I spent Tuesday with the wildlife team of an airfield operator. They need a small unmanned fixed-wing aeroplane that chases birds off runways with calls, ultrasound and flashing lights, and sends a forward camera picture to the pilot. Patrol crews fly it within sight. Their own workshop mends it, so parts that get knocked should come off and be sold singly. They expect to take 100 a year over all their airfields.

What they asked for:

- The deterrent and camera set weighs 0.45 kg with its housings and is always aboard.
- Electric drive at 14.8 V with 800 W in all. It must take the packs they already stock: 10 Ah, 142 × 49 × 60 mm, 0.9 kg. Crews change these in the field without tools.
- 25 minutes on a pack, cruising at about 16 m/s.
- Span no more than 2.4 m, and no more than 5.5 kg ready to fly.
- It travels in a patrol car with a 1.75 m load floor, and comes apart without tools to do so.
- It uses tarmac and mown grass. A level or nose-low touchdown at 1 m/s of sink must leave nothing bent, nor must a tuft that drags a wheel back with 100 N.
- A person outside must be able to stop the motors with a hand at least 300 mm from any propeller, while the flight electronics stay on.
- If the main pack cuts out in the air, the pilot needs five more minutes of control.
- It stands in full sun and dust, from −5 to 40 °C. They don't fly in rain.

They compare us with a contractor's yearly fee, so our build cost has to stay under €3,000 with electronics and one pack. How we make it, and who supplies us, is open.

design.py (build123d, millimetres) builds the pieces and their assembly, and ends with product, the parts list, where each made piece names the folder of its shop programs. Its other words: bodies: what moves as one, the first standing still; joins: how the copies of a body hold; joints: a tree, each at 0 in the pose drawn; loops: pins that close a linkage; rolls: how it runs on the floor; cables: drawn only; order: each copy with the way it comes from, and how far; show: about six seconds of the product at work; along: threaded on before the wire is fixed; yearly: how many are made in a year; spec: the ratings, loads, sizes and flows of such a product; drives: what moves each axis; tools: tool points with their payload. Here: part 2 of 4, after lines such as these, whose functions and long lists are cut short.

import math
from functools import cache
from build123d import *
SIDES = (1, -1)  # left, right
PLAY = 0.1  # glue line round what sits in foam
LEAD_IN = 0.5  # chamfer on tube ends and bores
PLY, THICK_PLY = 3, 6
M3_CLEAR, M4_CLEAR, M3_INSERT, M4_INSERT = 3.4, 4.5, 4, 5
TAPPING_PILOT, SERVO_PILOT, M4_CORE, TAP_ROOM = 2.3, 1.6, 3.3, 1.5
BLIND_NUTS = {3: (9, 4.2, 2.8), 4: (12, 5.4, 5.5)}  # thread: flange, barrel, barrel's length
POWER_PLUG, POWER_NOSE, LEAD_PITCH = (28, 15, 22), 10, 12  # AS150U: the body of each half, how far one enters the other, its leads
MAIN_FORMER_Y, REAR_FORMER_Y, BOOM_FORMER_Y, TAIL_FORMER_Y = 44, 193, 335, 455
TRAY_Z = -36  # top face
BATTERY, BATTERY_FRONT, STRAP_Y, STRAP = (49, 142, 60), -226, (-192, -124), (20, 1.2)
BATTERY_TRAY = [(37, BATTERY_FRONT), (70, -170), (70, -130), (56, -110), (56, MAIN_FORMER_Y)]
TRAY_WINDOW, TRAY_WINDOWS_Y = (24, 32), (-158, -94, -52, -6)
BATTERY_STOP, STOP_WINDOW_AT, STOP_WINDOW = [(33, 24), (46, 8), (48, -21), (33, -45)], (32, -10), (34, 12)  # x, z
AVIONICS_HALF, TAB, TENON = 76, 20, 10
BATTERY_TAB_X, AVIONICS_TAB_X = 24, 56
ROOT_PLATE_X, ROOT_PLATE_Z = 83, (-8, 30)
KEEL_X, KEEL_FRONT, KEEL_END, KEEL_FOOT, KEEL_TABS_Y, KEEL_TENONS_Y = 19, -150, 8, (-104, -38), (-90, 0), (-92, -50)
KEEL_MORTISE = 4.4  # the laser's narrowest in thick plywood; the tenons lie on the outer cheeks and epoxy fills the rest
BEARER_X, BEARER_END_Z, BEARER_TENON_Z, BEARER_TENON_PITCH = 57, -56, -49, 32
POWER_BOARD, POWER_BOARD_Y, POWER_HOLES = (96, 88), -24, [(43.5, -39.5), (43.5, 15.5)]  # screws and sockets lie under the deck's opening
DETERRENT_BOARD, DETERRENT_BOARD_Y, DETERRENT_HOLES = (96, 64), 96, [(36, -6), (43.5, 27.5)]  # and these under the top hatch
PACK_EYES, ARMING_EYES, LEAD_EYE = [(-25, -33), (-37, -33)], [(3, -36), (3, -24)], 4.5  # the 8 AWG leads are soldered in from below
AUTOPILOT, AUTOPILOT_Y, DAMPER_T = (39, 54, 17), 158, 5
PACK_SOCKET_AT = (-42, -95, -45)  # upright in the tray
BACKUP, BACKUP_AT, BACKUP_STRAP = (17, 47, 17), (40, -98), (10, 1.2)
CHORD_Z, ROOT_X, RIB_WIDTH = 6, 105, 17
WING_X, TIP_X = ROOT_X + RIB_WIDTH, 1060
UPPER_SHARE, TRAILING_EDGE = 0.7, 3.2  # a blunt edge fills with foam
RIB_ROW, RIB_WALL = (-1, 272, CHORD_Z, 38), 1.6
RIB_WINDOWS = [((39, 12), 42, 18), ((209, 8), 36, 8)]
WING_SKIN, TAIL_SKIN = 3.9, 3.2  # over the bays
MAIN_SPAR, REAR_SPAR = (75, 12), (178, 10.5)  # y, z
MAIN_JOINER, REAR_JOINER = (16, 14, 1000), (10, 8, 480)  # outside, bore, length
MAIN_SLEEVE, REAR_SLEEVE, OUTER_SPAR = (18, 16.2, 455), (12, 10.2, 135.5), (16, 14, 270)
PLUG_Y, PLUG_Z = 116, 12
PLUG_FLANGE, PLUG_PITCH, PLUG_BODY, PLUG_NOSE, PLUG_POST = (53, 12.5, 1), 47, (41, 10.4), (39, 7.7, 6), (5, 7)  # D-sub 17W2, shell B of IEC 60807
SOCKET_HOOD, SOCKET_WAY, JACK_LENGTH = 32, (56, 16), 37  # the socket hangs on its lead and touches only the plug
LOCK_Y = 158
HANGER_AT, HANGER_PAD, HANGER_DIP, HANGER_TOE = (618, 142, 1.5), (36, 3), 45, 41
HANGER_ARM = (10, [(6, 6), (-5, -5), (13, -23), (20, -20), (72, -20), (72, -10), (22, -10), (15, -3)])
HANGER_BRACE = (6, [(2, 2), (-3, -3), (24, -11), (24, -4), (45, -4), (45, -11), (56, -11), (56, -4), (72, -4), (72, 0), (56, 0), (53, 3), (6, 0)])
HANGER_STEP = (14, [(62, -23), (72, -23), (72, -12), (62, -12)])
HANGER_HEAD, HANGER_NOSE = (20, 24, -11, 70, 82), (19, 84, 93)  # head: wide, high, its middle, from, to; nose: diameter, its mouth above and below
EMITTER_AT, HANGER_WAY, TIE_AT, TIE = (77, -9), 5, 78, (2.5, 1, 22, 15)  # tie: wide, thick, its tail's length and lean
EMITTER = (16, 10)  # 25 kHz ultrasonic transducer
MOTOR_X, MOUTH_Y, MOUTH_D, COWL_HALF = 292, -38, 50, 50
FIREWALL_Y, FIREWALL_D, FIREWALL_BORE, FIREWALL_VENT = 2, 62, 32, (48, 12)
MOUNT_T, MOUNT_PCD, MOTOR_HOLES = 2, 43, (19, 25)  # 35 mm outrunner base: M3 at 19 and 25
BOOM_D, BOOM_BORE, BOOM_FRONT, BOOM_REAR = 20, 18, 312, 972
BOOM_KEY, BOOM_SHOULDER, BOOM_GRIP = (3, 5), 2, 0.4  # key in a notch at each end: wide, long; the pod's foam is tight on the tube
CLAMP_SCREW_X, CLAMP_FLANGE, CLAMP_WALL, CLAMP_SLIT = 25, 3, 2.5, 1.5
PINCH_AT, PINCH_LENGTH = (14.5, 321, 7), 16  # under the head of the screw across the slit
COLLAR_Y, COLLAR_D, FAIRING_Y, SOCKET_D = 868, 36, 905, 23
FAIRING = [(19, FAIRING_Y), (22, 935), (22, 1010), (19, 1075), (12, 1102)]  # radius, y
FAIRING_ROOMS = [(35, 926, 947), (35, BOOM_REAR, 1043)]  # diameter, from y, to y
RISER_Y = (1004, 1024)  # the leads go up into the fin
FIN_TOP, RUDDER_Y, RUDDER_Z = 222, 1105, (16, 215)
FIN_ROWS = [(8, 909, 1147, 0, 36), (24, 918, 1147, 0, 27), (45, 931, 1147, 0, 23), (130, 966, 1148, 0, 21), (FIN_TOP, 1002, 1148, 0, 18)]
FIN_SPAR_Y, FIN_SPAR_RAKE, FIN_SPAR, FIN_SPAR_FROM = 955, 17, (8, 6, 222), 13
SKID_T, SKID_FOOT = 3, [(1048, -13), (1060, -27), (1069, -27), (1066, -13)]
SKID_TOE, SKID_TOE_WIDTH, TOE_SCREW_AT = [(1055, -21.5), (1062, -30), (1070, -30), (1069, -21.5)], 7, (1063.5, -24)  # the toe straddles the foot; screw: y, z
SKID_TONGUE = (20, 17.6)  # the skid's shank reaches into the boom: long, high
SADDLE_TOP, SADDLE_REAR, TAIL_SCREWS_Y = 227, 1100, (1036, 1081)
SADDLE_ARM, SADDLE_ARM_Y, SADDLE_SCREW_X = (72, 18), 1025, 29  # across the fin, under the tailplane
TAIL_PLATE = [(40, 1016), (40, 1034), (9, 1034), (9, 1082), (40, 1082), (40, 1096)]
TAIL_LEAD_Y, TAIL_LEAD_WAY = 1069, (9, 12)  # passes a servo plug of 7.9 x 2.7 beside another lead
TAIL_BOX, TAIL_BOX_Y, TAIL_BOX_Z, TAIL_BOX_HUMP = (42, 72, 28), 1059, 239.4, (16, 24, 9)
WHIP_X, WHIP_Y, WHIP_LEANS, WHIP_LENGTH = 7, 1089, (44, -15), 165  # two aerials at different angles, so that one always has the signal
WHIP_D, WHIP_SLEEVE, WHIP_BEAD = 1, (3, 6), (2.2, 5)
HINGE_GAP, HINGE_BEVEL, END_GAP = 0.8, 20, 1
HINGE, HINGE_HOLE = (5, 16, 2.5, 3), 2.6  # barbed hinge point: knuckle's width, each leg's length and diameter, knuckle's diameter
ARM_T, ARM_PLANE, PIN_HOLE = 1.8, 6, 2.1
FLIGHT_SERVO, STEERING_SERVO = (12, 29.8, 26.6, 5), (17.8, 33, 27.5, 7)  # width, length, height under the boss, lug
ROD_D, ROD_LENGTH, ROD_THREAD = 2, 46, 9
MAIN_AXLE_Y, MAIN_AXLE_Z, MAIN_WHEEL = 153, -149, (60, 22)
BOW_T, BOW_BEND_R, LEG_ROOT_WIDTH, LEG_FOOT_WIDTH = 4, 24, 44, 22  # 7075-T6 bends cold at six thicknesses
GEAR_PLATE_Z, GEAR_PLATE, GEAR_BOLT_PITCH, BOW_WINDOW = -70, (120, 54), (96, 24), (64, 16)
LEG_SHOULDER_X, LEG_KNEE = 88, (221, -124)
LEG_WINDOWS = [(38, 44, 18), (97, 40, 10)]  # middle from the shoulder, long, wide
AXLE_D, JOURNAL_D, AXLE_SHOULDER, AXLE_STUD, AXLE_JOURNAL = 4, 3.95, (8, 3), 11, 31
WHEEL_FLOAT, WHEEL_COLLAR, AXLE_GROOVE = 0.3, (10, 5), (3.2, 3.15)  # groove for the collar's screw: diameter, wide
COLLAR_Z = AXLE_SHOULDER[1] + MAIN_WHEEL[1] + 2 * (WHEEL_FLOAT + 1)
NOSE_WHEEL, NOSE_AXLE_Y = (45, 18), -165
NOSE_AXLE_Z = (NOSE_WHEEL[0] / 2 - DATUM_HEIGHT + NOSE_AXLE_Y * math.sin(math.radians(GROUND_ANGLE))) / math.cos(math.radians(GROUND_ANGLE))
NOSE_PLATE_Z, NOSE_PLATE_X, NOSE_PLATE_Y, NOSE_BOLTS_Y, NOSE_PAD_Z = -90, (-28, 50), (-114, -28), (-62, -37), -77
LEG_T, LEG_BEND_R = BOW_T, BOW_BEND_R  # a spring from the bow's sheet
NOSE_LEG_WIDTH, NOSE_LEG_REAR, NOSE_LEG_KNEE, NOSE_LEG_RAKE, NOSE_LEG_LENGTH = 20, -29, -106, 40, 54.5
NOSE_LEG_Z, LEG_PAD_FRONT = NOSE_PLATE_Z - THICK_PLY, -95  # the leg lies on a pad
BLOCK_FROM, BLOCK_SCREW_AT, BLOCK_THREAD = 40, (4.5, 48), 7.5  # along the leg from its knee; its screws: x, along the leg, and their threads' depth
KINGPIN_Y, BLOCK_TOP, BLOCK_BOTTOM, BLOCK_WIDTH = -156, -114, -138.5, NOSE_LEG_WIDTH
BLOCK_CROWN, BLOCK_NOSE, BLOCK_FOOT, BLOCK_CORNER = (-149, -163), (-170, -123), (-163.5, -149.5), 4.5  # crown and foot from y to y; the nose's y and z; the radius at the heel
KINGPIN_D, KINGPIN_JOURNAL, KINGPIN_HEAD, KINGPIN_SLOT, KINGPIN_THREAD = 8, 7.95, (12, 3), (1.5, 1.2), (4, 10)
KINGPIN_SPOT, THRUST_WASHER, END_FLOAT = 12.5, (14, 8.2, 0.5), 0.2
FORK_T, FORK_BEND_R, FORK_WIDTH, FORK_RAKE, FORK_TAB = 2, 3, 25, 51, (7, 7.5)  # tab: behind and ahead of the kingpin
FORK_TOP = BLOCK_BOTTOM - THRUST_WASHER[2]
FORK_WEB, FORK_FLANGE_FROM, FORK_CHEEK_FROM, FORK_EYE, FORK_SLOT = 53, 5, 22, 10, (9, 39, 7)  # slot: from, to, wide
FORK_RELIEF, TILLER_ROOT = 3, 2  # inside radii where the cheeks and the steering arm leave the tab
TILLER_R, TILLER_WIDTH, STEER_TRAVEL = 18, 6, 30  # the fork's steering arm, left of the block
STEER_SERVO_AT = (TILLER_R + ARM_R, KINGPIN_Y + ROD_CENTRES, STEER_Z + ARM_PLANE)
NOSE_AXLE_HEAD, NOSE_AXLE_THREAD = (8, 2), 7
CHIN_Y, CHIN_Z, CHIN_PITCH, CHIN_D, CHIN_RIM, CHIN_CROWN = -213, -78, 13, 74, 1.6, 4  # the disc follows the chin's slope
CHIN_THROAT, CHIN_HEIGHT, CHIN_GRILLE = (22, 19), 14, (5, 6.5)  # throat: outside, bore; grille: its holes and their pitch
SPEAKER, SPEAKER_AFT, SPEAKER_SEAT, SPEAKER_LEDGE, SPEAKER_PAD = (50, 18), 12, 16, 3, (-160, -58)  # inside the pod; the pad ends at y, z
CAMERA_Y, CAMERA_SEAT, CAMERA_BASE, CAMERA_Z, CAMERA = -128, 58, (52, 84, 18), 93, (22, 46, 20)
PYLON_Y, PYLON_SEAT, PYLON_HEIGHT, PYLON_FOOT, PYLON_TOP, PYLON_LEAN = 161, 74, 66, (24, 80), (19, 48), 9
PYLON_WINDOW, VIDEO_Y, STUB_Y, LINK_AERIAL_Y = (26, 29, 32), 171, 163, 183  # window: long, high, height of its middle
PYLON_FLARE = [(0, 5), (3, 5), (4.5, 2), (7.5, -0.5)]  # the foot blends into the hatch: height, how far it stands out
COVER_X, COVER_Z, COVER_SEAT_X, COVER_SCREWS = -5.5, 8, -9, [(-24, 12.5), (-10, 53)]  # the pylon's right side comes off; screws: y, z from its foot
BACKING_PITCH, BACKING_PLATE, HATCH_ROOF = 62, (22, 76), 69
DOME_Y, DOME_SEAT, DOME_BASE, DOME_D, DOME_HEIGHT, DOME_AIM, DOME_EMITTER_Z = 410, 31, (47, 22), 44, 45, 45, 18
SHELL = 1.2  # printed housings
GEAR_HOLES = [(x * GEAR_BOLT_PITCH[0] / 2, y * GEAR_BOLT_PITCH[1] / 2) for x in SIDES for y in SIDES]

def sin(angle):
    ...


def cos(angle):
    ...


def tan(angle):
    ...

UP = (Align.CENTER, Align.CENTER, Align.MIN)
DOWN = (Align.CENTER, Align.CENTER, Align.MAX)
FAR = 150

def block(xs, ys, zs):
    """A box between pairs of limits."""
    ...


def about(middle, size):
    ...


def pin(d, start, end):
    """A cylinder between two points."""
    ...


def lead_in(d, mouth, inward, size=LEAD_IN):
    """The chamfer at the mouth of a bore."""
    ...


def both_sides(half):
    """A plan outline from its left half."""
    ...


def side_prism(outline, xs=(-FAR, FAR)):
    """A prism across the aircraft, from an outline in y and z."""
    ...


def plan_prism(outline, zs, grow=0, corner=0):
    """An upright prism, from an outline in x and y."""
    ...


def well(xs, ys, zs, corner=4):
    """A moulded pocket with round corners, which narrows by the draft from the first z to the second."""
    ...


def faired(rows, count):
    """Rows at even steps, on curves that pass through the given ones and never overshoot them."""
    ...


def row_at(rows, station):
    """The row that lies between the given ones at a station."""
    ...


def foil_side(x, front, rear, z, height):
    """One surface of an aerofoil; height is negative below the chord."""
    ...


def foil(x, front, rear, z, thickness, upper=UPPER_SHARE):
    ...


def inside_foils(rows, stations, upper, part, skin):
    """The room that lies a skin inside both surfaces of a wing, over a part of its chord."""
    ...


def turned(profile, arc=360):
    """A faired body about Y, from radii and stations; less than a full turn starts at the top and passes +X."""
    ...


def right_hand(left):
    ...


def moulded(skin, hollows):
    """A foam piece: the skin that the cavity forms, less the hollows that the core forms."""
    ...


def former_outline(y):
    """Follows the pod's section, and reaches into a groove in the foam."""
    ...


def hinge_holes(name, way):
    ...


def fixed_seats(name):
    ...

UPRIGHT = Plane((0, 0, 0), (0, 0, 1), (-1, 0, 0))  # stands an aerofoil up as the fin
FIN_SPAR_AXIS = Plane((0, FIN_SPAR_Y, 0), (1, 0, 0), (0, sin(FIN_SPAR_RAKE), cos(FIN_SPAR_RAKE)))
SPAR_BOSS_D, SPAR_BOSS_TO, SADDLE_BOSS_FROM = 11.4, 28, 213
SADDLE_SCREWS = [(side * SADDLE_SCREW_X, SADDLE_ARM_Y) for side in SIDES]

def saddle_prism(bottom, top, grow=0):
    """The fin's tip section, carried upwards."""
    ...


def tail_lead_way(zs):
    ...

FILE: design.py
@cache
def fin_skin():
    """The left half."""
    sides = [foil_side(x, front, rear, 0, -thickness / 2) for x, front, rear, _, thickness in faired(FIN_ROWS, 14)]
    with BuildPart() as skin:
        add(UPRIGHT * Solid.make_loft([Wire([side, *Wire.make_polygon([side @ 1, side @ 1 + (0, 0, TRAILING_EDGE / 2), side @ 0], close=False).edges()]) for side in sides]))
        add(turned(FAIRING, 180))
        add(block((-20, 20), (RUDDER_Y - HINGE_GAP, RUDDER_Y + FAR), (-30, 250)), mode=Mode.SUBTRACT)
    return skin.part


def skid_outline():
    """The foot that carries the toe, and a shank that takes its blows forward into the boom; y, z."""
    front, half, (root, heel) = BOOM_REAR - SKID_TONGUE[0], SKID_TONGUE[1] / 2, (SKID_FOOT[0][0], SKID_FOOT[-1][0])
    return [(front, -half), (root - 10, -half), *SKID_FOOT, (heel - 3, 0), (BOOM_REAR + 10, half), (front, half)]


@cache
def fin_hollows():
    """Seats for the boom socket, spar and skid, and pockets that also carry the leads"""
    spar = lambda z, aft: (FIN_SPAR_Y + z * tan(FIN_SPAR_RAKE) + aft, z)
    room = UPRIGHT * inside_foils(FIN_ROWS, (24, 45, 130, FIN_TOP), 0.5, (0.08, 0.76), TAIL_SKIN)
    rear = RUDDER_Y - HINGE[1] - 4
    bay = [spar(26, 9), (rear, 26), (rear, 66), (1022, 66), (1022, 104), (rear, 104), (rear, FIN_TOP - 8), spar(FIN_TOP - 8, 11)]
    return [pin(SOCKET_D + 2 * PLAY, (0, FAIRING_Y - 5, 0), (0, BOOM_REAR + 2, 0)), *[pin(d, (0, start, 0), (0, end, 0)) for d, start, end in FAIRING_ROOMS],
            *[FIN_SPAR_AXIS * pin(d + 2 * PLAY, (0, 0, start), (0, 0, end)) for d, start, end in (
                (SPAR_BOSS_D, 0, SPAR_BOSS_TO), (FIN_SPAR[0], 0, 250), (SPAR_BOSS_D, SADDLE_BOSS_FROM, 250))],
            Plane.YZ * plan_prism(skid_outline(), about(0, SKID_T), PLAY), *hinge_holes("rudder", -1),
            room & side_prism(bay), block((-7, 7), RISER_Y, (0, 30)), tail_lead_way((200, 250))]


@cache
def fin_shell():
    return moulded(fin_skin(), fin_hollows())


def make_left_fin_half():
    return moulded(fin_shell(), fixed_seats("rudder"))


def make_right_fin_half():
    return moulded(right_hand(fin_shell()), fixed_seats("rudder"))


# ---------------------------------------------------------------- plywood frame: laser-cut, each piece flat on its own XY

SLOT_PLAY = 0.2
POWER_POSTS = [(x, POWER_BOARD_Y + y) for x, y in both_sides(POWER_HOLES)]
DETERRENT_POSTS = [(x, DETERRENT_BOARD_Y + y) for x, y in both_sides(DETERRENT_HOLES)]
MOUNT_SCREWS = [(MOUNT_PCD / 2 * cos(a), MOUNT_PCD / 2 * sin(a)) for a in range(45, 360, 90)]
MOTOR_SCREWS = [(MOTOR_HOLES[k % 2] / 2 * cos(45 + 90 * k), MOTOR_HOLES[k % 2] / 2 * sin(45 + 90 * k)) for k in range(4)]
STEER_SCREWS = [(STEER_SERVO_AT[0], STEER_SERVO_AT[1] - STEERING_SERVO[0] / 2 + y) for y in (-4.5, STEERING_SERVO[1] + 4.5)]
NUT_HOLE = {d: sizes[1] / 2 + PLAY for d, sizes in BLIND_NUTS.items()}  # radius


def bay_former(y, tab_places):
    """A ring round the bay, with a cross bar that takes the trays' tabs, and mortises for the gear bearers."""
    outline = former_outline(y)
    half, bottom, top = max(x for x, _ in outline), min(z for _, z in outline), max(z for _, z in outline)
    with BuildPart() as former:
        with BuildSketch() as plan:
            Polygon(*outline, align=None)
            fillet(plan.vertices(), 6)
            with Locations((0, (TRAY_Z + 7 + top - 10) / 2)):
                RectangleRounded(2 * (half - 20), top - 10 - TRAY_Z - 7, 22, mode=Mode.SUBTRACT)
            with Locations((0, (TRAY_Z - 10 + bottom + 12) / 2)):
                SlotOverall(half - 6, TRAY_Z - 10 - bottom - 12, mode=Mode.SUBTRACT)
            with Locations([(side * x, TRAY_Z - PLY / 2) for x in tab_places for side in SIDES]):
                Rectangle(TAB + SLOT_PLAY, PLY + SLOT_PLAY, mode=Mode.SUBTRACT)
            with Locations([(side * BEARER_X, BEARER_TENON_Z) for side in SIDES]):
                Rectangle(PLY + SLOT_PLAY, TENON + SLOT_PLAY, mode=Mode.SUBTRACT)
        extrude(amount=PLY, dir=(0, 0, 1))
    return former.part


def make_main_former():
    return bay_former(MAIN_FORMER_Y, (BATTERY_TAB_X, AVIONICS_TAB_X))


def make_rear_former():
    return bay_former(REAR_FORMER_Y, (AVIONICS_TAB_X,))


def make_boom_former():
    with BuildPart() as former:
        with BuildSketch() as plan:
            Polygon(*former_outline(BOOM_FORMER_Y), align=None)
            fillet(plan.vertices(), 6)
            Circle(BOOM_D / 2 + PLAY, mode=Mode.SUBTRACT)
            with Locations([(side * CLAMP_SCREW_X, 0) for side in SIDES]):
                Circle(NUT_HOLE[3], mode=Mode.SUBTRACT)
            with Locations([(side * 43, 0) for side in SIDES]):
                SlotOverall(40, 18, 90, mode=Mode.SUBTRACT)
            with Locations((0, -30)):
                SlotOverall(50, 16, mode=Mode.SUBTRACT)
        extrude(amount=PLY, dir=(0, 0, 1))
    return former.part


def make_tail_former():
    with BuildPart() as former:
        with BuildSketch() as plan:
            Polygon(*former_outline(TAIL_FORMER_Y), align=None)
            fillet(plan.vertices(), 4)
            Circle(BOOM_D / 2 + PLAY, mode=Mode.SUBTRACT)
        extrude(amount=PLY, dir=(0, 0, 1))
    return former.part


def make_battery_tray():
    (plus_x, leads_y), (minus_x, _) = PACK_EYES
    with BuildPart() as tray:
        with BuildSketch() as plan:
            Polygon(*both_sides(BATTERY_TRAY), align=None)
            fillet(plan.vertices().filter_by(lambda v: v.Y < 0), 6)
            with Locations((0, BATTERY_FRONT), *[(side * BATTERY_TAB_X, MAIN_FORMER_Y) for side in SIDES]):
                Rectangle(TAB, 2 * PLY)
            with Locations([(side * (BATTERY[0] / 2 + 1.5), y) for side in SIDES for y in STRAP_Y]):
                Rectangle(4, STRAP[0] + 2, mode=Mode.SUBTRACT)
            with Locations([(BACKUP_AT[0] + side * (BACKUP[0] / 2 + 1.5), BACKUP_AT[1]) for side in SIDES]):
                Rectangle(4, BACKUP_STRAP[0] + 2, mode=Mode.SUBTRACT)
            with Locations([(side * KEEL_X, y) for side in SIDES for y in KEEL_TABS_Y]):
                Rectangle(PLY + SLOT_PLAY, TAB + SLOT_PLAY, mode=Mode.SUBTRACT)
            with Locations([(0, y) for y in TRAY_WINDOWS_Y]):
                RectangleRounded(*TRAY_WINDOW, 8, mode=Mode.SUBTRACT)
            with Locations((0, MAIN_FORMER_Y - 15)):
                SlotOverall(90, 12, mode=Mode.SUBTRACT)
            with Locations(PACK_SOCKET_AT[:2]):
                Rectangle(POWER_PLUG[1] + SLOT_PLAY, POWER_PLUG[0] + SLOT_PLAY, mode=Mode.SUBTRACT)
            with Locations(((plus_x + minus_x) / 2, POWER_BOARD_Y + leads_y)):
                SlotCenterToCenter(plus_x - minus_x, 7, mode=Mode.SUBTRACT)
            with Locations(POWER_POSTS):
                Circle(NUT_HOLE[3], mode=Mode.SUBTRACT)
        extrude(amount=PLY, dir=(0, 0, 1))
    return tray.part


def make_battery_stop():
    """Keeps the pack from sliding forward, and shields it from the pitot tube; air and hoses pass at its sides."""
    with BuildPart() as stop:
        with BuildSketch() as plan:
            Polygon(*both_sides(BATTERY_STOP), align=None)
            fillet(plan.vertices(), 4)
            with Locations(both_sides([STOP_WINDOW_AT])):
                SlotOverall(*STOP_WINDOW, 90, mode=Mode.SUBTRACT)
            with Locations((0, TRAY_Z - PLY / 2)):
                Rectangle(TAB + SLOT_PLAY, PLY + SLOT_PLAY, mode=Mode.SUBTRACT)
        extrude(amount=PLY, dir=(0, 0, 1))
    return stop.part


def make_keel():
    """Two carry the nose plate's load to the battery tray and the main former. X runs aft and Y up."""
    top, foot, knee, (front, rear) = TRAY_Z - PLY, NOSE_PLATE_Z + THICK_PLY, NOSE_PAD_Z + 4, KEEL_FOOT
    with BuildPart() as keel:
        with BuildSketch():
            Polygon((KEEL_FRONT, top), (KEEL_FRONT, top - KEEL_END), (front, knee), (front, foot), (rear, foot), (rear, knee), (MAIN_FORMER_Y, top - KEEL_END), (MAIN_FORMER_Y, top), align=None)
            with Locations([(y, top) for y in KEEL_TABS_Y]):
                Rectangle(TAB, 2 * PLY)
            with Locations([(y, foot) for y in KEEL_TENONS_Y]):
                Rectangle(TENON, 2 * THICK_PLY)
            with Locations((STRAP_Y[1], top)):
                Rectangle(STRAP[0] + 2, 5, mode=Mode.SUBTRACT)
            with Locations(((front + rear) / 2, (top + foot) / 2)):
                SlotOverall(rear - front - 20, top - foot - 22, mode=Mode.SUBTRACT)
        extrude(amount=PLY, dir=(0, 0, 1))
    return keel.part


def make_gear_bearer():
    """One stands on each end of the gear plate, under the avionics tray, and is tenoned into both formers. X runs aft and Y up."""
    top, foot, ends, (front, rear) = TRAY_Z - PLY, GEAR_PLATE_Z + THICK_PLY, (MAIN_FORMER_Y + PLY, REAR_FORMER_Y), about(MAIN_AXLE_Y, GEAR_PLATE[1])
    with BuildPart() as bearer:
        with BuildSketch():
            Polygon((ends[0], top), (ends[0], BEARER_END_Z), (front, foot), (rear - 2, foot), (ends[1], BEARER_END_Z), (ends[1], top), align=None)
            with Locations([(y, BEARER_TENON_Z) for y in ends]):
                Rectangle(2 * PLY, TENON)
            with Locations([(y, foot) for y in about(MAIN_AXLE_Y, BEARER_TENON_PITCH)]):
                Rectangle(TENON, 2 * THICK_PLY)
        extrude(amount=PLY, dir=(0, 0, 1))
    return bearer.part


def make_tail_plate():
    """Glued into the tailplane under its spar, and screwed to the saddle at four points of a T."""
    with BuildPart() as plate:
        with BuildSketch() as plan:
            Polygon(*both_sides(TAIL_PLATE), align=None)
            fillet(plan.vertices(), 2)
            with Locations(SADDLE_SCREWS):
                Circle(NUT_HOLE[3], mode=Mode.SUBTRACT)
            with Locations([(0, y) for y in TAIL_SCREWS_Y]):
                Circle(M3_CLEAR / 2, mode=Mode.SUBTRACT)
            with Locations((0, TAIL_LEAD_Y)):
                RectangleRounded(*TAIL_LEAD_WAY, 1, mode=Mode.SUBTRACT)
        extrude(amount=PLY, dir=(0, 0, 1))
    return plate.part


def make_avionics_tray():
    front = MAIN_FORMER_Y + PLY
    with BuildPart() as tray:
        with BuildSketch():
            with Locations((0, (front + REAR_FORMER_Y) / 2)):
                Rectangle(2 * AVIONICS_HALF, REAR_FORMER_Y - front)
            with Locations([(side * AVIONICS_TAB_X, y) for side in SIDES for y in (front, REAR_FORMER_Y)]):
                Rectangle(TAB, 2 * PLY)
            with Locations((0, DETERRENT_BOARD_Y - 6)):
                RectangleRounded(56, 64, 10, mode=Mode.SUBTRACT)
            with Locations([(side * 50, AUTOPILOT_Y) for side in SIDES]):
                RectangleRounded(32, 50, 10, mode=Mode.SUBTRACT)
            with Locations(DETERRENT_POSTS):
                Circle(NUT_HOLE[3], mode=Mode.SUBTRACT)
        extrude(amount=PLY)
    return tray.part


def make_root_plate():
    """X runs aft and Y up."""
    with BuildPart() as plate:
        with BuildSketch():
            with Locations((MAIN_FORMER_Y + PLY, ROOT_PLATE_Z[0])):
                Rectangle(REAR_FORMER_Y - MAIN_FORMER_Y - PLY, ROOT_PLATE_Z[1] - ROOT_PLATE_Z[0], align=Align.MIN)
            for place, d in ((MAIN_SPAR, MAIN_JOINER[0] + 2 * PLAY), (REAR_SPAR, REAR_JOINER[0] + 2 * PLAY), ((LOCK_Y, PLUG_Z), M4_CLEAR)):
                with Locations(place):
                    Circle(d / 2, mode=Mode.SUBTRACT)
            with Locations((PLUG_Y, PLUG_Z)):
                RectangleRounded(*SOCKET_WAY, 2, mode=Mode.SUBTRACT)
        extrude(amount=PLY)
    return plate.part


def make_gear_plate():
    with BuildPart() as plate:
        with BuildSketch():
            RectangleRounded(*GEAR_PLATE, 3)
            with Locations(GEAR_HOLES):
                Circle(NUT_HOLE[4], mode=Mode.SUBTRACT)
            with GridLocations(2 * BEARER_X + PLY, BEARER_TENON_PITCH, 2, 2):
                Rectangle(2 * PLY + SLOT_PLAY, TENON + SLOT_PLAY, mode=Mode.SUBTRACT)
        extrude(amount=THICK_PLY)
    return plate.part


def make_nose_plate():
    (left, right), (front, rear) = NOSE_PLATE_X, NOSE_PLATE_Y
    with BuildPart() as plate:
        with BuildSketch():
            with Locations((left, front)):
                RectangleRounded(right - left, rear - front, 3, align=Align.MIN)
            with Locations([(0, y) for y in NOSE_BOLTS_Y]):
                Circle(NUT_HOLE[4], mode=Mode.SUBTRACT)
            with Locations([(side * (KEEL_X + (PLY + SLOT_PLAY - KEEL_MORTISE) / 2), y) for side in SIDES for y in KEEL_TENONS_Y]):
                Rectangle(KEEL_MORTISE, TENON + SLOT_PLAY, mode=Mode.SUBTRACT)
            with Locations((STEER_SERVO_AT[0], (STEER_SCREWS[0][1] + STEER_SCREWS[1][1]) / 2)):
                Rectangle(STEERING_SERVO[0] + 0.4, STEERING_SERVO[1] + 0.4, mode=Mode.SUBTRACT)
            with Locations(STEER_SCREWS):
                Circle(SERVO_PILOT / 2, mode=Mode.SUBTRACT)
        extrude(amount=THICK_PLY)
    return plate.part


def make_leg_pad():
    """Stands the nose leg off the belly."""
    with BuildPart() as pad:
        with BuildSketch():
            with Locations((0, LEG_PAD_FRONT)):
                RectangleRounded(NOSE_LEG_WIDTH, NOSE_LEG_REAR - LEG_PAD_FRONT, 2, align=(Align.CENTER, Align.MIN))
            with Locations([(0, y) for y in NOSE_BOLTS_Y]):
                Circle(M4_CLEAR / 2, mode=Mode.SUBTRACT)
        extrude(amount=THICK_PLY)
    return pad.part


def make_damper_pad():
    """Soft foam under the autopilot."""
    with BuildPart() as pad:
        with BuildSketch():
            RectangleRounded(*AUTOPILOT[:2], 4)
            RectangleRounded(AUTOPILOT[0] - 20, AUTOPILOT[1] - 20, 4, mode=Mode.SUBTRACT)
        extrude(amount=DAMPER_T)
    return pad.part


def make_firewall():
    """Cooling air passes the motor and goes through the four lobes of the bore."""
    with BuildPart() as firewall:
        with BuildSketch():
            Circle(FIREWALL_D / 2)
            Circle(FIREWALL_BORE / 2, mode=Mode.SUBTRACT)
            for angle in (0, 90):
                SlotOverall(*FIREWALL_VENT, angle, mode=Mode.SUBTRACT)
            with Locations(MOUNT_SCREWS):
                Circle(NUT_HOLE[3], mode=Mode.SUBTRACT)
        extrude(amount=PLY)
    return firewall.part


def make_backing_plate():
    with BuildPart() as plate:
        with BuildSketch():
            SlotOverall(BACKING_PLATE[1], BACKING_PLATE[0], 90)
            SlotOverall(BACKING_PITCH - 12, 11, 90, mode=Mode.SUBTRACT)
            with GridLocations(0, BACKING_PITCH, 1, 2):
                Circle(M3_CLEAR / 2, mode=Mode.SUBTRACT)
        extrude(amount=PLY)
    return plate.part


# ---------------------------------------------------------------- sheet metal

LEG_LINE = [(LEG_SHOULDER_X, GEAR_PLATE_Z - BOW_T / 2), LEG_KNEE, (LEG_KNEE[0], MAIN_AXLE_Z - LEG_FOOT_WIDTH / 2)]
LEG_SLOPE = math.degrees(math.atan2(LEG_LINE[0][1] - LEG_KNEE[1], LEG_KNEE[0] - LEG_SHOULDER_X))
LEG_TAPER_X = (LEG_SHOULDER_X + 14, LEG_KNEE[0] - 18)
NOSE_LEG_FACE = Plane((0, NOSE_LEG_KNEE, NOSE_LEG_Z), (1, 0, 0), (0, -sin(NOSE_LEG_RAKE), cos(NOSE_LEG_RAKE)))  # -Y runs down the leg's front
FORK_WEB_PLANE = Plane((0, -FORK_TAB[1], 0), (1, 0, 0), (0, -sin(FORK_RAKE), cos(FORK_RAKE)))  # -Y runs down the web
FORK_AXLE = (NOSE_AXLE_Y - KINGPIN_Y, NOSE_AXLE_Z - FORK_TOP)
FORK_FLAT = FORK_WIDTH - 2 * (FORK_T + FORK_BEND_R)
FORK_HOLES = [(0, KINGPIN_THREAD[0] + 0.2), (TILLER_R, PIN_HOLE)]  # x, diameter
BLOCK_SCREWS = [(side * BLOCK_SCREW_AT[0], -BLOCK_SCREW_AT[1]) for side in SIDES]


def bent_strip(plane, line, thickness, radius, width):
    """A strip of sheet along a centre line, with the brake's inner radius at each corner."""
    with BuildPart() as strip:
        with BuildSketch(plane):
            with BuildLine():
                FilletPolyline(*line, radius=radius + thickness / 2)
            trace(line_width=thickness)
        extrude(amount=width / 2, both=True)
    return strip.part


def make_main_gear_bow():
    """Both legs in one strip, so that the metal and not the plywood carries their bending."""
    root, foot = LEG_ROOT_WIDTH / 2, LEG_FOOT_WIDTH / 2
    edge = [(LEG_TAPER_X[0], root), (LEG_TAPER_X[1], foot), (LEG_KNEE[0] + 10, foot)]
    with BuildPart() as bow:
        add(bent_strip(Plane.XZ, [*[(-x, z) for x, z in LEG_LINE[::-1]], *LEG_LINE], BOW_T, BOW_BEND_R, LEG_ROOT_WIDTH + 2))
        add(plan_prism(both_sides([*edge, *[(x, -y) for x, y in edge[::-1]]]), (-200, 0)), mode=Mode.INTERSECT)
        for side in SIDES:
            with BuildSketch(Plane((side * LEG_KNEE[0], 0, MAIN_AXLE_Z), (0, 1, 0), (1, 0, 0))):
                Rectangle(LEG_ROOT_WIDTH, LEG_ROOT_WIDTH, align=(Align.CENTER, Align.MAX))
                Circle(foot - 0.01, mode=Mode.SUBTRACT)
                Circle((AXLE_D + 0.2) / 2)
            with BuildSketch(Plane((side * LEG_SHOULDER_X, 0, LEG_LINE[0][1]), (side * cos(LEG_SLOPE), 0, -sin(LEG_SLOPE)), (side * sin(LEG_SLOPE), 0, cos(LEG_SLOPE)))):
                for middle, long, wide in LEG_WINDOWS:
                    with Locations((middle, 0)):
                        SlotOverall(long, wide)
        with BuildSketch(Plane.XY.offset(LEG_LINE[0][1])):
            SlotOverall(*BOW_WINDOW)
            with Locations(GEAR_HOLES):
                Circle(M4_CLEAR / 2)
        extrude(amount=BOW_T, both=True, mode=Mode.SUBTRACT)
    return bow.part


def make_nose_leg():
    knee = (NOSE_LEG_KNEE + LEG_T / 2 * tan(NOSE_LEG_RAKE / 2), NOSE_LEG_Z - LEG_T / 2)
    end = NOSE_LEG_FACE.from_local_coords((0, -NOSE_LEG_LENGTH, -LEG_T / 2))
    with BuildPart() as leg:
        add(bent_strip(Plane.YZ, [(NOSE_LEG_REAR, knee[1]), knee, (end.Y, end.Z)], LEG_T, LEG_BEND_R, NOSE_LEG_WIDTH))
        with Locations([(0, y, NOSE_LEG_Z) for y in NOSE_BOLTS_Y]):
            Hole(M4_CLEAR / 2, 2 * LEG_T)
        with Locations(NOSE_LEG_FACE):
            with Locations(BLOCK_SCREWS):
                Hole(M4_CLEAR / 2, 2 * LEG_T)
    return leg.part


def fork_cheek():
    """Seen from the side: X runs down the web, Y from the web's front to the axle."""
    axle = FORK_WEB_PLANE.to_local_coords(Vector(0, *FORK_AXLE))
    along, deep, root = -axle.Y, -axle.Z, FORK_T + FORK_BEND_R + 3.5
    first, last = [math.atan2(root - deep, s - along) - way * math.acos(FORK_EYE / math.hypot(s - along, root - deep)) for s, way in ((FORK_WEB, -1), (FORK_CHEEK_FROM, 1))]
    eye = [(along + FORK_EYE * math.cos(angle), deep + FORK_EYE * math.sin(angle)) for angle in (first, (first + last) / 2 + math.pi, last)]
    with BuildSketch() as cheek:
        with BuildLine():
            Polyline(eye[-1], (FORK_CHEEK_FROM, root), (2 * FORK_FLANGE_FROM + 2, root), (FORK_FLANGE_FROM, root - 3), (FORK_FLANGE_FROM, 0), (FORK_WEB, 0), (FORK_WEB, root), eye[0])
            ThreePointArc(*eye)
        make_face()
        with Locations((along, deep)):
            Circle((AXLE_D + 0.2) / 2, mode=Mode.SUBTRACT)
    return cheek.sketch


def fork_tiller():
    """The steering arm, which stands out from the fork's tab."""
    with BuildSketch() as arm:
        with Locations((TILLER_R / 2, 0)):
            SlotCenterToCenter(TILLER_R, TILLER_WIDTH)
        with Locations((FORK_FLAT / 2, 0)):
            Rectangle(2 * TILLER_ROOT, TILLER_WIDTH + 2 * TILLER_ROOT)
        with Locations([(FORK_FLAT / 2 + TILLER_ROOT, side * (TILLER_WIDTH / 2 + TILLER_ROOT)) for side in SIDES]):
            Circle(TILLER_ROOT, mode=Mode.SUBTRACT)
    return arm.sketch


def fork_reliefs():
    """Seen on the web: the cheeks' bends run out into the tab in a round."""
    with BuildSketch() as reliefs:
        with Locations(both_sides([(FORK_FLAT / 2 + 2 * FORK_RELIEF, -FORK_FLANGE_FROM)])):
            SlotOverall(4 * FORK_RELIEF, 2 * FORK_RELIEF)
    return reliefs.sketch

def make_nose_fork():
    knee = (-FORK_TAB[1] + FORK_T / 2 * tan(FORK_RAKE / 2), -FORK_T / 2)
    end, outer = FORK_WEB_PLANE.from_local_coords((0, -FORK_WEB, -FORK_T / 2)), FORK_T + FORK_BEND_R
    side = Plane(FORK_WEB_PLANE.origin, -FORK_WEB_PLANE.y_dir, (1, 0, 0))
    with BuildPart() as fork:
        with BuildSketch(Plane(FORK_WEB_PLANE.origin, (1, 0, 0), -FORK_WEB_PLANE.y_dir)):
            RectangleRounded(FORK_WIDTH, 80, outer, align=(Align.CENTER, Align.MAX))
            with Locations((0, -FORK_T)):
                RectangleRounded(FORK_WIDTH - 2 * FORK_T, 80, FORK_BEND_R, align=(Align.CENTER, Align.MAX), mode=Mode.SUBTRACT)
        extrude(amount=FORK_WEB + FORK_EYE)
        extrude(side * fork_cheek(), amount=FORK_WIDTH, both=True, mode=Mode.INTERSECT)
        extrude(FORK_WEB_PLANE * fork_reliefs(), amount=FORK_WIDTH, both=True, mode=Mode.SUBTRACT)
        add(bent_strip(Plane.YZ, [(FORK_TAB[0], knee[1]), knee, (end.Y, end.Z)], FORK_T, FORK_BEND_R, FORK_FLAT))
        extrude(fork_tiller(), amount=-FORK_T)
        with BuildSketch(FORK_WEB_PLANE):
            with Locations((0, -(FORK_SLOT[0] + FORK_SLOT[1]) / 2)):
                SlotOverall(FORK_SLOT[1] - FORK_SLOT[0], FORK_SLOT[2], 90)
        extrude(amount=2 * FORK_T, both=True, mode=Mode.SUBTRACT)
        for x, d in FORK_HOLES:
            with Locations((x, 0)):
                Hole(d / 2, 2 * FORK_T)
    return fork.part


def make_motor_mount():
    with BuildPart() as mount:
        with BuildSketch():
            Circle(9)
            for angle in (45, 135):
                SlotOverall(MOUTH_D - 0.4, 8, angle)
            Circle(4.5, mode=Mode.SUBTRACT)
            with Locations(MOUNT_SCREWS + MOTOR_SCREWS):
                Circle(3.2 / 2, mode=Mode.SUBTRACT)
        extrude(amount=MOUNT_T)
    return mount.part


# ---------------------------------------------------------------- machined pieces; the turned ones each about its own Z

EDGE = 0.3  # broken edges
THREAD_LEAD = 0.6


def spun(profile):
    """A body about Z, from radii and heights."""
    with BuildPart() as body:
        with BuildSketch(Plane.XZ):
            Polygon(*profile, align=None)
        revolve(axis=Axis.Z)
    return body.part


def main_axle_profile():
    r, shoulder, end = AXLE_D / 2, AXLE_SHOULDER[0] / 2, AXLE_SHOULDER[1] + AXLE_JOURNAL
    return [(0, -AXLE_STUD), (r - THREAD_LEAD, -AXLE_STUD), (r, THREAD_LEAD - AXLE_STUD), (r, 0), (shoulder, 0), (shoulder, AXLE_SHOULDER[1]),
            (JOURNAL_D / 2, AXLE_SHOULDER[1]), (JOURNAL_D / 2, end - 0.5), (JOURNAL_D / 2 - 0.5, end), (0, end)]


GROOVE_Z = COLLAR_Z + (WHEEL_COLLAR[1] - AXLE_GROOVE[1]) / 2


def make_main_axle():
    with BuildPart() as axle:
        add(spun(main_axle_profile()))
        add(Pos(0, 0, GROOVE_Z) * make_tube(AXLE_D + 1, *AXLE_GROOVE), mode=Mode.SUBTRACT)
    return axle.part


def nose_axle_profile():
    r, (head, high), end = AXLE_D / 2, NOSE_AXLE_HEAD, FORK_WIDTH + NOSE_AXLE_THREAD - 1
    return [(0, -high), (head / 2 - EDGE, -high), (head / 2, EDGE - high), (head / 2, 0), (r, 0), (r, end - THREAD_LEAD), (r - THREAD_LEAD, end), (0, end)]


def make_nose_axle():
    return spun(nose_axle_profile())


KINGPIN_SEAT = BLOCK_TOP - KINGPIN_HEAD[1] - END_FLOAT


def tapped_hole(depth):
    """A blind M4 hole along Z from its mouth: the thread, and the tap drill beyond it."""
    core, end = M4_CORE / 2, depth + TAP_ROOM
    return spun([(0, 0), (2, 0), (2, depth), (core, depth), (core, end), (0, end + core / tan(59))])


def kingpin_profile():
    """Z = 0 is the end against which the fork is screwed."""
    r, head, under = KINGPIN_JOURNAL / 2, KINGPIN_HEAD[0] / 2, KINGPIN_SEAT + END_FLOAT - FORK_TOP
    top = under + KINGPIN_HEAD[1]
    return [(0, 0), (r - EDGE, 0), (r, EDGE), (r, under), (head, under), (head, top - EDGE), (head - EDGE, top), (0, top)]


def make_kingpin():
    """Its slotted head lies flush in the block"""
    with BuildPart() as kingpin:
        add(spun(kingpin_profile()))
        add(tapped_hole(KINGPIN_THREAD[1]), mode=Mode.SUBTRACT)
        with Locations(kingpin.faces().sort_by(Axis.Z)[-1].center()):
            Box(KINGPIN_HEAD[0] + 2, *KINGPIN_SLOT, align=DOWN, mode=Mode.SUBTRACT)
    return kingpin.part


def block_outline():
    """The steering block from the side, in y and z: its back lies on the leg, and its heel passes the leg's end."""
    on_leg = lambda y: (y, NOSE_LEG_Z + (y - NOSE_LEG_KNEE) * tan(NOSE_LEG_RAKE))
    return [on_leg(NOSE_LEG_KNEE - BLOCK_FROM * cos(NOSE_LEG_RAKE)), *[(y, BLOCK_TOP) for y in BLOCK_CROWN], BLOCK_NOSE,
            *[(y, BLOCK_BOTTOM) for y in BLOCK_FOOT], on_leg(BLOCK_FOOT[1])]


def block_side():
    with BuildSketch() as side:
        corners = block_outline()
        Polygon(*corners, align=None)
        for points, radius in ((corners[1:4], 2), (corners[-1:], BLOCK_CORNER)):
            fillet([side.vertices().sort_by_distance((*point, 0))[0] for point in points], radius)
    return side.sketch


def make_steering_block():
    """The nose gear's bearing block, milled from the solid."""
    with BuildPart() as bearing:
        extrude(Plane.YZ * block_side(), amount=BLOCK_WIDTH / 2, both=True)
        with Locations((0, KINGPIN_Y, BLOCK_TOP)):
            CounterBoreHole(KINGPIN_D / 2, KINGPIN_SPOT / 2, BLOCK_TOP - KINGPIN_SEAT, 40)
        add(lead_in(KINGPIN_D, (0, KINGPIN_Y, KINGPIN_SEAT), (0, 0, -1)), mode=Mode.SUBTRACT)
        add([NOSE_LEG_FACE.location * Pos(x, y) * tapped_hole(BLOCK_THREAD) for x, y in BLOCK_SCREWS], mode=Mode.SUBTRACT)
    return bearing.part


def make_pushrod():
    with BuildPart() as rod:
        Cylinder(ROD_D / 2, ROD_LENGTH, align=UP)
    return rod.part


# ---------------------------------------------------------------- plastic fittings and housings

def make_left_root_rib():
    """A tray that is open towards the pod; it holds the spar sleeves, the wing's plug and the lock's insert."""
    front, rear, z, thickness = RIB_ROW
    above, below = [foil_side(ROOT_X, front + 2.5, rear - 30, z, thickness * share - way * RIB_WALL) for way, share in ((1, UPPER_SHARE), (-1, UPPER_SHARE - 1))]
    holes = [(MAIN_SPAR, MAIN_SLEEVE[0] + 2 * PLAY), (REAR_SPAR, REAR_SLEEVE[0] + 2 * PLAY)]
    with BuildPart() as rib:
        extrude(Face(foil(ROOT_X, *RIB_ROW)), RIB_WIDTH, (1, 0, 0))
        extrude(Face(Wire([above, below, Edge.make_line(above @ 1, below @ 1)])), RIB_WIDTH - RIB_WALL, (1, 0, 0), mode=Mode.SUBTRACT)
        with BuildSketch(Plane.YZ.offset(ROOT_X)):
            for place, d in [*holes, ((LOCK_Y, PLUG_Z), M4_INSERT + 3)]:
                with Locations(place):
                    Circle(d / 2 + RIB_WALL)
            with Locations((PLUG_Y, PLUG_Z)):
                Rectangle(PLUG_FLANGE[0] + 2 * RIB_WALL, PLUG_FLANGE[1] + 2 * RIB_WALL)
        extrude(amount=RIB_WIDTH)
        with BuildSketch(Plane.YZ.offset(ROOT_X)):
            for place, d in [*holes, ((LOCK_Y, PLUG_Z), M4_INSERT)]:
                with Locations(place):
                    Circle(d / 2)
            with Locations((PLUG_Y, PLUG_Z)):
                Rectangle(PLUG_BODY[0] + 2 * PLAY, PLUG_BODY[1] + 2 * PLAY)
                SlotCenterToCenter(PLUG_PITCH, PLUG_POST[0] + 1)
            for place, long, high in RIB_WINDOWS:
                with Locations(place):
                    SlotOverall(long, high)
        extrude(amount=RIB_WIDTH, mode=Mode.SUBTRACT)
        add(block(about(ROOT_X, 2 * PLUG_FLANGE[2]), about(PLUG_Y, PLUG_FLANGE[0] + 4 * PLAY), about(PLUG_Z, PLUG_FLANGE[1] + 4 * PLAY)), mode=Mode.SUBTRACT)
        add([lead_in(d, (WING_X, *place), (-1, 0, 0)) for place, d in holes], mode=Mode.SUBTRACT)
    return rib.part


def make_right_root_rib():
    return right_hand(make_left_root_rib())


def boom_seat(depth):
    """The bore for one end of the boom, along Z from its mouth: a lead-in, a key, and a shoulder round the leads' way."""
    with BuildPart() as seat:
        Cylinder(BOOM_D / 2 + PLAY, depth, align=UP)
        add(block((-BOOM_D, 0), about(0, BOOM_KEY[0]), (depth - BOOM_KEY[1], depth)), mode=Mode.SUBTRACT)
        Cylinder(BOOM_BORE / 2 - LEAD_IN, depth + BOOM_SHOULDER, align=UP)
        add(lead_in(BOOM_D + 2 * PLAY, (0, 0, 0), (0, 0, 1)))
    return seat.part


def make_boom_clamp():
    """A slit collar, which a cross cut frees from its flange. Z runs forward from the boom former, Y up"""
    (x, y, head), depth, neck = PINCH_AT, BOOM_FORMER_Y - BOOM_FRONT, CLAMP_FLANGE + 1
    screw, long = BOOM_FORMER_Y - y, depth + BOOM_SHOULDER
    with BuildPart() as clamp:
        with BuildSketch():
            SlotOverall(2 * CLAMP_SCREW_X + 12, BOOM_D + 2 * CLAMP_WALL + 2)
            with Locations([(side * CLAMP_SCREW_X, 0) for side in SIDES]):
                Circle(M3_CLEAR / 2, mode=Mode.SUBTRACT)
        extrude(amount=CLAMP_FLANGE)
        Cylinder(BOOM_D / 2 + CLAMP_WALL, long, align=UP)
        add(block((0, x + 4.5), (head - PINCH_LENGTH, head), (neck + CLAMP_SLIT, depth)))
        add(boom_seat(depth), mode=Mode.SUBTRACT)
        add([block((0, BOOM_D), about(0, CLAMP_SLIT), (neck, long)), block((0, BOOM_D), (-BOOM_D, BOOM_D), (neck, neck + CLAMP_SLIT))], mode=Mode.SUBTRACT)
        add([pin(M3_CLEAR, (x, 0, screw), (x, BOOM_D, screw)), pin(M3_INSERT, (x, 0, screw), (x, -BOOM_D, screw))], mode=Mode.SUBTRACT)
    return clamp.part


def make_fin_socket():
    """Glued onto the boom. Z runs aft from the collar's front, and Y down."""
    r, collar, depth = COLLAR_D / 2, FAIRING_Y - COLLAR_Y, BOOM_REAR - COLLAR_Y
    spar, long = Rot(90, 0, 0) * Pos(0, -COLLAR_Y, 0) * FIN_SPAR_AXIS.location, depth + BOOM_SHOULDER
    with BuildPart() as socket:
        add(spun([(0, 0), (r - 6, 0), (r - 2, 5), (r, 12), (r, collar), (r - 1.2, collar), (r - 1.2, 12), (r - 3.2, 5.6), (SOCKET_D / 2, 5.6), (SOCKET_D / 2, long), (0, long)]))
        add(spar * pin(SPAR_BOSS_D, (0, 0, 0), (0, 0, SPAR_BOSS_TO)))
        add(spar * pin(FIN_SPAR[0] + 2 * PLAY, (0, 0, FIN_SPAR_FROM), (0, 0, 50)), mode=Mode.SUBTRACT)
        add(boom_seat(depth), mode=Mode.SUBTRACT)
        add(block(about(0, SKID_T + 2 * PLAY), about(0, SKID_TONGUE[1] + 2 * PLAY), (depth, long)), mode=Mode.SUBTRACT)
    return socket.part


def make_tail_saddle():
    """Caps the fin's spar; its cross arm holds the tailplane against rolling."""
    spar_end = FIN_SPAR_FROM + FIN_SPAR[2]
    with BuildPart() as saddle:
        add(saddle_prism(FIN_TOP, SADDLE_TOP))
        with BuildSketch(Plane((0, SADDLE_ARM_Y, FIN_TOP))):
            RectangleRounded(*SADDLE_ARM, 6)
        extrude(amount=SADDLE_TOP - FIN_TOP)
        add(well((-4.5, 4.5), (TAIL_SCREWS_Y[0] + 6, TAIL_LEAD_Y - 9), (FIN_TOP - 1, SADDLE_TOP - 1.6), 2), mode=Mode.SUBTRACT)
        add(FIN_SPAR_AXIS * pin(SPAR_BOSS_D, (0, 0, SADDLE_BOSS_FROM), (0, 0, spar_end)))
        add(FIN_SPAR_AXIS * pin(FIN_SPAR[0] + 2 * PLAY, (0, 0, 190), (0, 0, spar_end)), mode=Mode.SUBTRACT)
        with Locations([(0, y, SADDLE_TOP) for y in TAIL_SCREWS_Y]):
            Hole(M3_INSERT / 2, 8)
        with Locations([(x, y, SADDLE_TOP) for x, y in SADDLE_SCREWS]):
            Hole(M3_CLEAR / 2, 8)
        add(tail_lead_way((FIN_TOP, SADDLE_TOP)), mode=Mode.SUBTRACT)
    return saddle.part


def make_tail_skid():
    """X runs aft from the boom's end, and Y up."""
    with BuildPart() as skid:
        with BuildSketch() as side:
            Polygon(*[(y - BOOM_REAR, z) for y, z in skid_outline()], align=None)
            fillet(side.vertices(), 2)
            with Locations((TOE_SCREW_AT[0] - BOOM_REAR, TOE_SCREW_AT[1])):
                Circle(PIN_HOLE / 2, mode=Mode.SUBTRACT)
        extrude(amount=SKID_T, dir=(0, 0, 1))
    return skid.part


def make_skid_toe():
    """Straddles the skid's foot and takes the wear; one bolt across holds it."""
    with BuildPart() as toe:
        with BuildSketch(Plane.YZ):
            Polygon(*SKID_TOE, align=None)
        extrude(amount=SKID_TOE_WIDTH / 2, both=True)
        add(block(about(0, SKID_T + 2 * PLAY), (SKID_TOE[0][0] - 10, SKID_TOE[2][0] + 10), (SKID_FOOT[1][1], 0)), mode=Mode.SUBTRACT)
        add(pin(PIN_HOLE, (-SKID_TOE_WIDTH, *TOE_SCREW_AT), (SKID_TOE_WIDTH, *TOE_SCREW_AT)), mode=Mode.SUBTRACT)
    return toe.part


WHIP_SEATS = [Plane((side * WHIP_X, WHIP_Y - TAIL_BOX_Y, TAIL_BOX[2]), (0, 1, 0), (sin(lean), 0, cos(lean))) for side, lean in zip(SIDES, WHIP_LEANS)]
TAIL_SCREW_SEAT = TAIL_BOX[2] - 4


def tail_box_hump(wall):
    wide, long, high = TAIL_BOX_HUMP
    with BuildPart() as hump:
        with BuildSketch():
            SlotOverall(long - 2 * wall, wide - 2 * wall, 90)
        extrude(amount=high + 1)
        fillet(hump.edges().group_by(Axis.Z)[-1], 6 - wall)
    return hump.part


def make_tail_box():
    """Covers the receiver; its two posts reach through the foam to the tail plate."""
    wide, long, high = TAIL_BOX
    posts = [(0, y - TAIL_BOX_Y, high) for y in TAIL_SCREWS_Y]
    with BuildPart() as box:
        with BuildSketch():
            RectangleRounded(wide, long, 5)
        extrude(amount=high)
        chamfer(box.edges().group_by(Axis.Z)[-1], 1)
        with BuildSketch():
            RectangleRounded(wide - 2 * SHELL, long - 2 * SHELL, 5 - SHELL)
        extrude(amount=high - SHELL - 0.4, mode=Mode.SUBTRACT)
        add(Pos(0, 0, high - 1) * tail_box_hump(0))
        add(Pos(0, 0, high - 1 - SHELL) * tail_box_hump(SHELL), mode=Mode.SUBTRACT)
        with BuildSketch(Plane.XZ.offset(long / 2)):
            Ellipse(16, 8)
            with Locations((0, 20)):
                SlotOverall(18, 4)
        extrude(amount=3, both=True, mode=Mode.SUBTRACT)
        with Locations(posts):
            Cylinder(4.5, 7, align=DOWN)
            Cylinder(3.5, high + TAIL_BOX_Z - SADDLE_TOP - PLY, align=DOWN)
            CounterBoreHole(M3_CLEAR / 2, 3, high - TAIL_SCREW_SEAT, 60)
        add(block(about(0, 2 * WHIP_X + 9), (WHIP_Y - TAIL_BOX_Y - 4, long / 2 - SHELL / 2), (high - 7, high - SHELL)))
        add([seat * pin(WHIP_SLEEVE[0] + 2 * PLAY, (0, 0, -12), (0, 0, 5)) for seat in WHIP_SEATS], mode=Mode.SUBTRACT)
    return box.part


def pylon_body(wall, height):
    with BuildPart() as body:
        with BuildSketch():
            SlotOverall(PYLON_FOOT[1] - 2 * wall, PYLON_FOOT[0] - 2 * wall, 90)
        with BuildSketch(Plane((0, PYLON_LEAN, height))):
            SlotOverall(PYLON_TOP[1] - 2 * wall, PYLON_TOP[0] - 2 * wall, 90)
        loft(ruled=True)
    return body.part


def pylon_flare():
    with BuildPart() as flare:
        for z, out in PYLON_FLARE:
            _, lean, wide, long = row_at([(0, 0, *PYLON_FOOT), (PYLON_HEIGHT, PYLON_LEAN, *PYLON_TOP)], z)
            with BuildSketch(Plane((0, lean, z))):
                SlotOverall(long + 2 * out, wide + 2 * out, 90)
        loft(ruled=True)
    return flare.part


@cache
def pylon_shell():
    """Holds the video transmitter, which is cooled through the window, and both aerials."""
    feet = [(0, end * BACKING_PITCH / 2) for end in SIDES]
    bosses = [*[block((-20, 20), (y - math.copysign(4, y), 2 * y), (0, 12)) for _, y in feet], *[pin(7, (-20, y, z), (20, y, z)) for y, z in COVER_SCREWS]]
    with BuildPart() as pylon:
        add(pylon_body(0, PYLON_HEIGHT))
        fillet(pylon.edges().group_by(Axis.Z)[-1], 3)
        add(pylon_flare())
        add(pylon_body(1.6, PYLON_HEIGHT - 2).cut(*bosses), mode=Mode.SUBTRACT)
        with Locations(feet):
            Hole(TAPPING_PILOT / 2, 9.5)
        with BuildSketch(Plane.YZ):
            with Locations((VIDEO_Y - PYLON_Y, PYLON_WINDOW[2])):
                RectangleRounded(*PYLON_WINDOW[:2], 1.5)
        extrude(amount=-20, mode=Mode.SUBTRACT)
        with Locations([(0, y - PYLON_Y, PYLON_HEIGHT) for y in (STUB_Y, LINK_AERIAL_Y)]):
            Hole(6.6 / 2, 4)  # SMA bulkhead
    return pylon.part


def make_pylon():
    with BuildPart() as pylon:
        add(pylon_shell())
        add(block((-FAR, COVER_X), (-FAR, FAR), (COVER_Z, FAR)), mode=Mode.SUBTRACT)
        add([pin(SERVO_PILOT, (COVER_X, y, z), (COVER_X + 8, y, z)) for y, z in COVER_SCREWS], mode=Mode.SUBTRACT)
    return pylon.part


def make_pylon_cover():
    with BuildPart() as cover:
        add(pylon_shell())
        add(block((-FAR, COVER_X), (-FAR, FAR), (COVER_Z + 2 * PLAY, FAR)), mode=Mode.INTERSECT)
        add([pin(d, (-20, y, z), (x, y, z)) for y, z in COVER_SCREWS for d, x in ((2.4, 0), (4.6, COVER_SEAT_X))], mode=Mode.SUBTRACT)
    return cover.part


CAMERA_POST, CAMERA_POST_DEPTH = 12, 2


def make_camera_base():
    wide, long, high = CAMERA_BASE
    with BuildPart() as base:
        with BuildSketch():
            Ellipse(wide / 2, long / 2)
        extrude(amount=high)
        fillet(base.edges().group_by(Axis.Z)[-1], 7)
        with BuildSketch():
            with GridLocations(26, 0, 2, 1):
                SlotOverall(40, 10, 90)
        extrude(amount=high - 5, mode=Mode.SUBTRACT)
        with GridLocations(0, BACKING_PITCH, 1, 2):
            Hole(TAPPING_PILOT / 2, 11)
        with Locations((0, 19)):
            Hole(4)
        Cylinder(3.2, high - CAMERA_POST_DEPTH - 4, align=UP, mode=Mode.SUBTRACT)
        Hole(M3_CLEAR / 2)
        with Locations((0, 0, high)):
            Box(CAMERA_POST + 0.3, CAMERA_POST + 0.3, CAMERA_POST_DEPTH, align=DOWN, mode=Mode.SUBTRACT)
    return base.part


BRACKET_Z = CAMERA_SEAT + CAMERA_BASE[2] - CAMERA_POST_DEPTH


def make_camera_bracket():
    """A yoke on a square post; the camera's two side screws set its tilt."""
    pivot, wide = CAMERA_Z - BRACKET_Z, CAMERA[0]
    yoke = pivot - CAMERA[2] / 2 - 3
    with BuildPart() as bracket:
        with BuildSketch(Plane.XZ):
            Polygon(*both_sides([(CAMERA_POST / 2, 0), (CAMERA_POST / 2, yoke - 2), (wide / 2 + 2, yoke), (wide / 2 + 2, pivot + 5), (wide / 2, pivot + 5), (wide / 2, yoke + 2)]), align=None)
        extrude(amount=CAMERA_POST / 2, both=True)
        Hole(TAPPING_PILOT / 2)
        add(pin(2.3, (-wide, 0, pivot), (wide, 0, pivot)), mode=Mode.SUBTRACT)
    return bracket.part


DOME_SPIGOT = 7
DOME_SCREW_SEAT = DOME_D / 2 - 0.2  # sunk a little, so that the heads lie flat


def make_dome_base():
    """Two bosses inside its spigot take the dome's screws."""
    d, high = DOME_BASE
    spigot, top, screw = DOME_D / 2 - SHELL - PLAY, high + DOME_SPIGOT, high + DOME_SPIGOT / 2
    boss = [(spigot - 0.5, top), (spigot - 6, top), (spigot - 6, high), (d / 2 - 0.7, high - 8), (d / 2 - 0.7, high - 2), (spigot - 0.5, high - 2)]
    with BuildPart() as base:
        add(spun([(6, 0), (d / 2, 0), (d / 2, high - 1), (d / 2 - 1, high), (spigot, high), (spigot, top), (spigot - SHELL, top),
                  (spigot - SHELL, high - 1), (d / 2 - SHELL, high - 6), (d / 2 - SHELL, SHELL), (6, SHELL)]))
        for side in SIDES:
            with BuildSketch(Plane.YZ):
                Polygon(*[(side * y, z) for y, z in boss], align=None)
            extrude(amount=3, both=True)
        add([pin(SERVO_PILOT, (0, side * (spigot - 8), screw), (0, side * (spigot + 1), screw)) for side in SIDES], mode=Mode.SUBTRACT)
    return base.part


def make_dome():
    """Its emitter looks out along +X."""
    r, straight = DOME_D / 2, DOME_HEIGHT - DOME_D / 2
    with BuildPart() as dome:
        with BuildSketch(Plane.XZ):
            with BuildLine():
                Polyline((r, straight), (r, 0), (r - SHELL, 0), (r - SHELL, straight))
                for radius in (r, r - SHELL):
                    CenterArc((0, straight), radius, 0, 90)
                Line((0, DOME_HEIGHT), (0, DOME_HEIGHT - SHELL))
            make_face()
        revolve(axis=Axis.Z)
        add(pin(EMITTER[0] + 3, (r - 8, 0, DOME_EMITTER_Z), (r - 2.6, 0, DOME_EMITTER_Z)))
        add(pin(EMITTER[0] + 2 * PLAY, (r - 9, 0, DOME_EMITTER_Z), (r + 1, 0, DOME_EMITTER_Z)), mode=Mode.SUBTRACT)
        add([pin(d, (0, side * start, DOME_SPIGOT / 2), (0, side * (r + 1), DOME_SPIGOT / 2)) for side in SIDES for d, start in ((2.4, r - 3), (4.6, DOME_SCREW_SEAT))], mode=Mode.SUBTRACT)
    return dome.part


HANGER_AXIS = Plane((0, 0, 0), (1, 0, 0), (0, -cos(HANGER_DIP), -sin(HANGER_DIP)))
HANGER_SIDE = Plane((0, 0, 0), HANGER_AXIS.z_dir, (-1, 0, 0))  # X runs down the slope, and Y across it, forward and up
HANGER_LEAD = [(-2, 2), (15, -15), (66, -15), (EMITTER_AT[0], EMITTER_AT[1] - 2)]


def hanger_head(grow=0):
    """The head's section, across the slope."""
    wide, high, middle, _, _ = HANGER_HEAD
    with BuildSketch() as section:
        with Locations((0, middle)):
            RectangleRounded(wide + 2 * grow, high + 2 * grow, 4 + grow)
    return section.sketch


def make_hanger():
    """A braced arm with a stepped head, which points an emitter forward and down; Z = 0 is the face that is glued to the wing."""
    (seat, axis), (*_, start, end), (nose, short, lip) = EMITTER_AT, HANGER_HEAD, HANGER_NOSE
    with BuildPart() as hanger:
        add(HANGER_AXIS * pin(nose, (0, axis, end), (0, axis, lip)))
        with BuildSketch(HANGER_SIDE):
            Polygon((short, axis + nose), (short, axis + 3), (lip, axis - nose / 2 + 3), (lip, axis + nose), align=None)
        extrude(amount=nose, both=True, mode=Mode.SUBTRACT)
        for wide, corners in (HANGER_ARM, HANGER_BRACE, HANGER_STEP):
            with BuildSketch(HANGER_SIDE):
                Polygon(*corners, align=None)
            extrude(amount=wide / 2, both=True)
        extrude(HANGER_AXIS.offset(start) * hanger_head(), amount=end - start)
        Cylinder(HANGER_PAD[0] / 2, HANGER_PAD[1], align=DOWN)
        add(HANGER_AXIS * pin(EMITTER[0] + 2 * PLAY, (0, axis, seat), (0, axis, seat + 20)), mode=Mode.SUBTRACT)
        with BuildSketch(HANGER_SIDE):
            with BuildLine():
                FilletPolyline(*HANGER_LEAD[:-1], Vector(HANGER_LEAD[-1]) + (2, 0.7), radius=2 * HANGER_WAY)
            trace(line_width=HANGER_WAY)
        extrude(amount=HANGER_WAY / 2, both=True, mode=Mode.SUBTRACT)
    return hanger.part


def make_chin_horn():
    """A thin disc close under the chin; the loudspeaker sounds through its throat and a grille."""
    throat, bore = CHIN_THROAT
    with BuildPart() as horn:
        with BuildSketch(Plane.XY.offset(CHIN_RIM)):
            Circle(CHIN_D / 2)
        with BuildSketch(Plane((0, SPEAKER_AFT, CHIN_CROWN))):
            Circle(throat / 2 + 1)
        loft(ruled=True)
        Cylinder(CHIN_D / 2, CHIN_RIM, align=UP)
        with Locations((0, SPEAKER_AFT)):
            Cylinder(throat / 2, CHIN_HEIGHT, align=UP)
        chamfer(horn.edges().group_by(Axis.Z)[-1], LEAD_IN)
        chamfer(horn.edges().group_by(Axis.Z)[0], EDGE)
        with Locations((0, SPEAKER_AFT, CHIN_HEIGHT)):
            Hole(bore / 2, CHIN_HEIGHT - CHIN_RIM)
            with PolarLocations(CHIN_GRILLE[1], 6):
                Hole(CHIN_GRILLE[0] / 2)
            Hole(CHIN_GRILLE[0] / 2)
    return horn.part
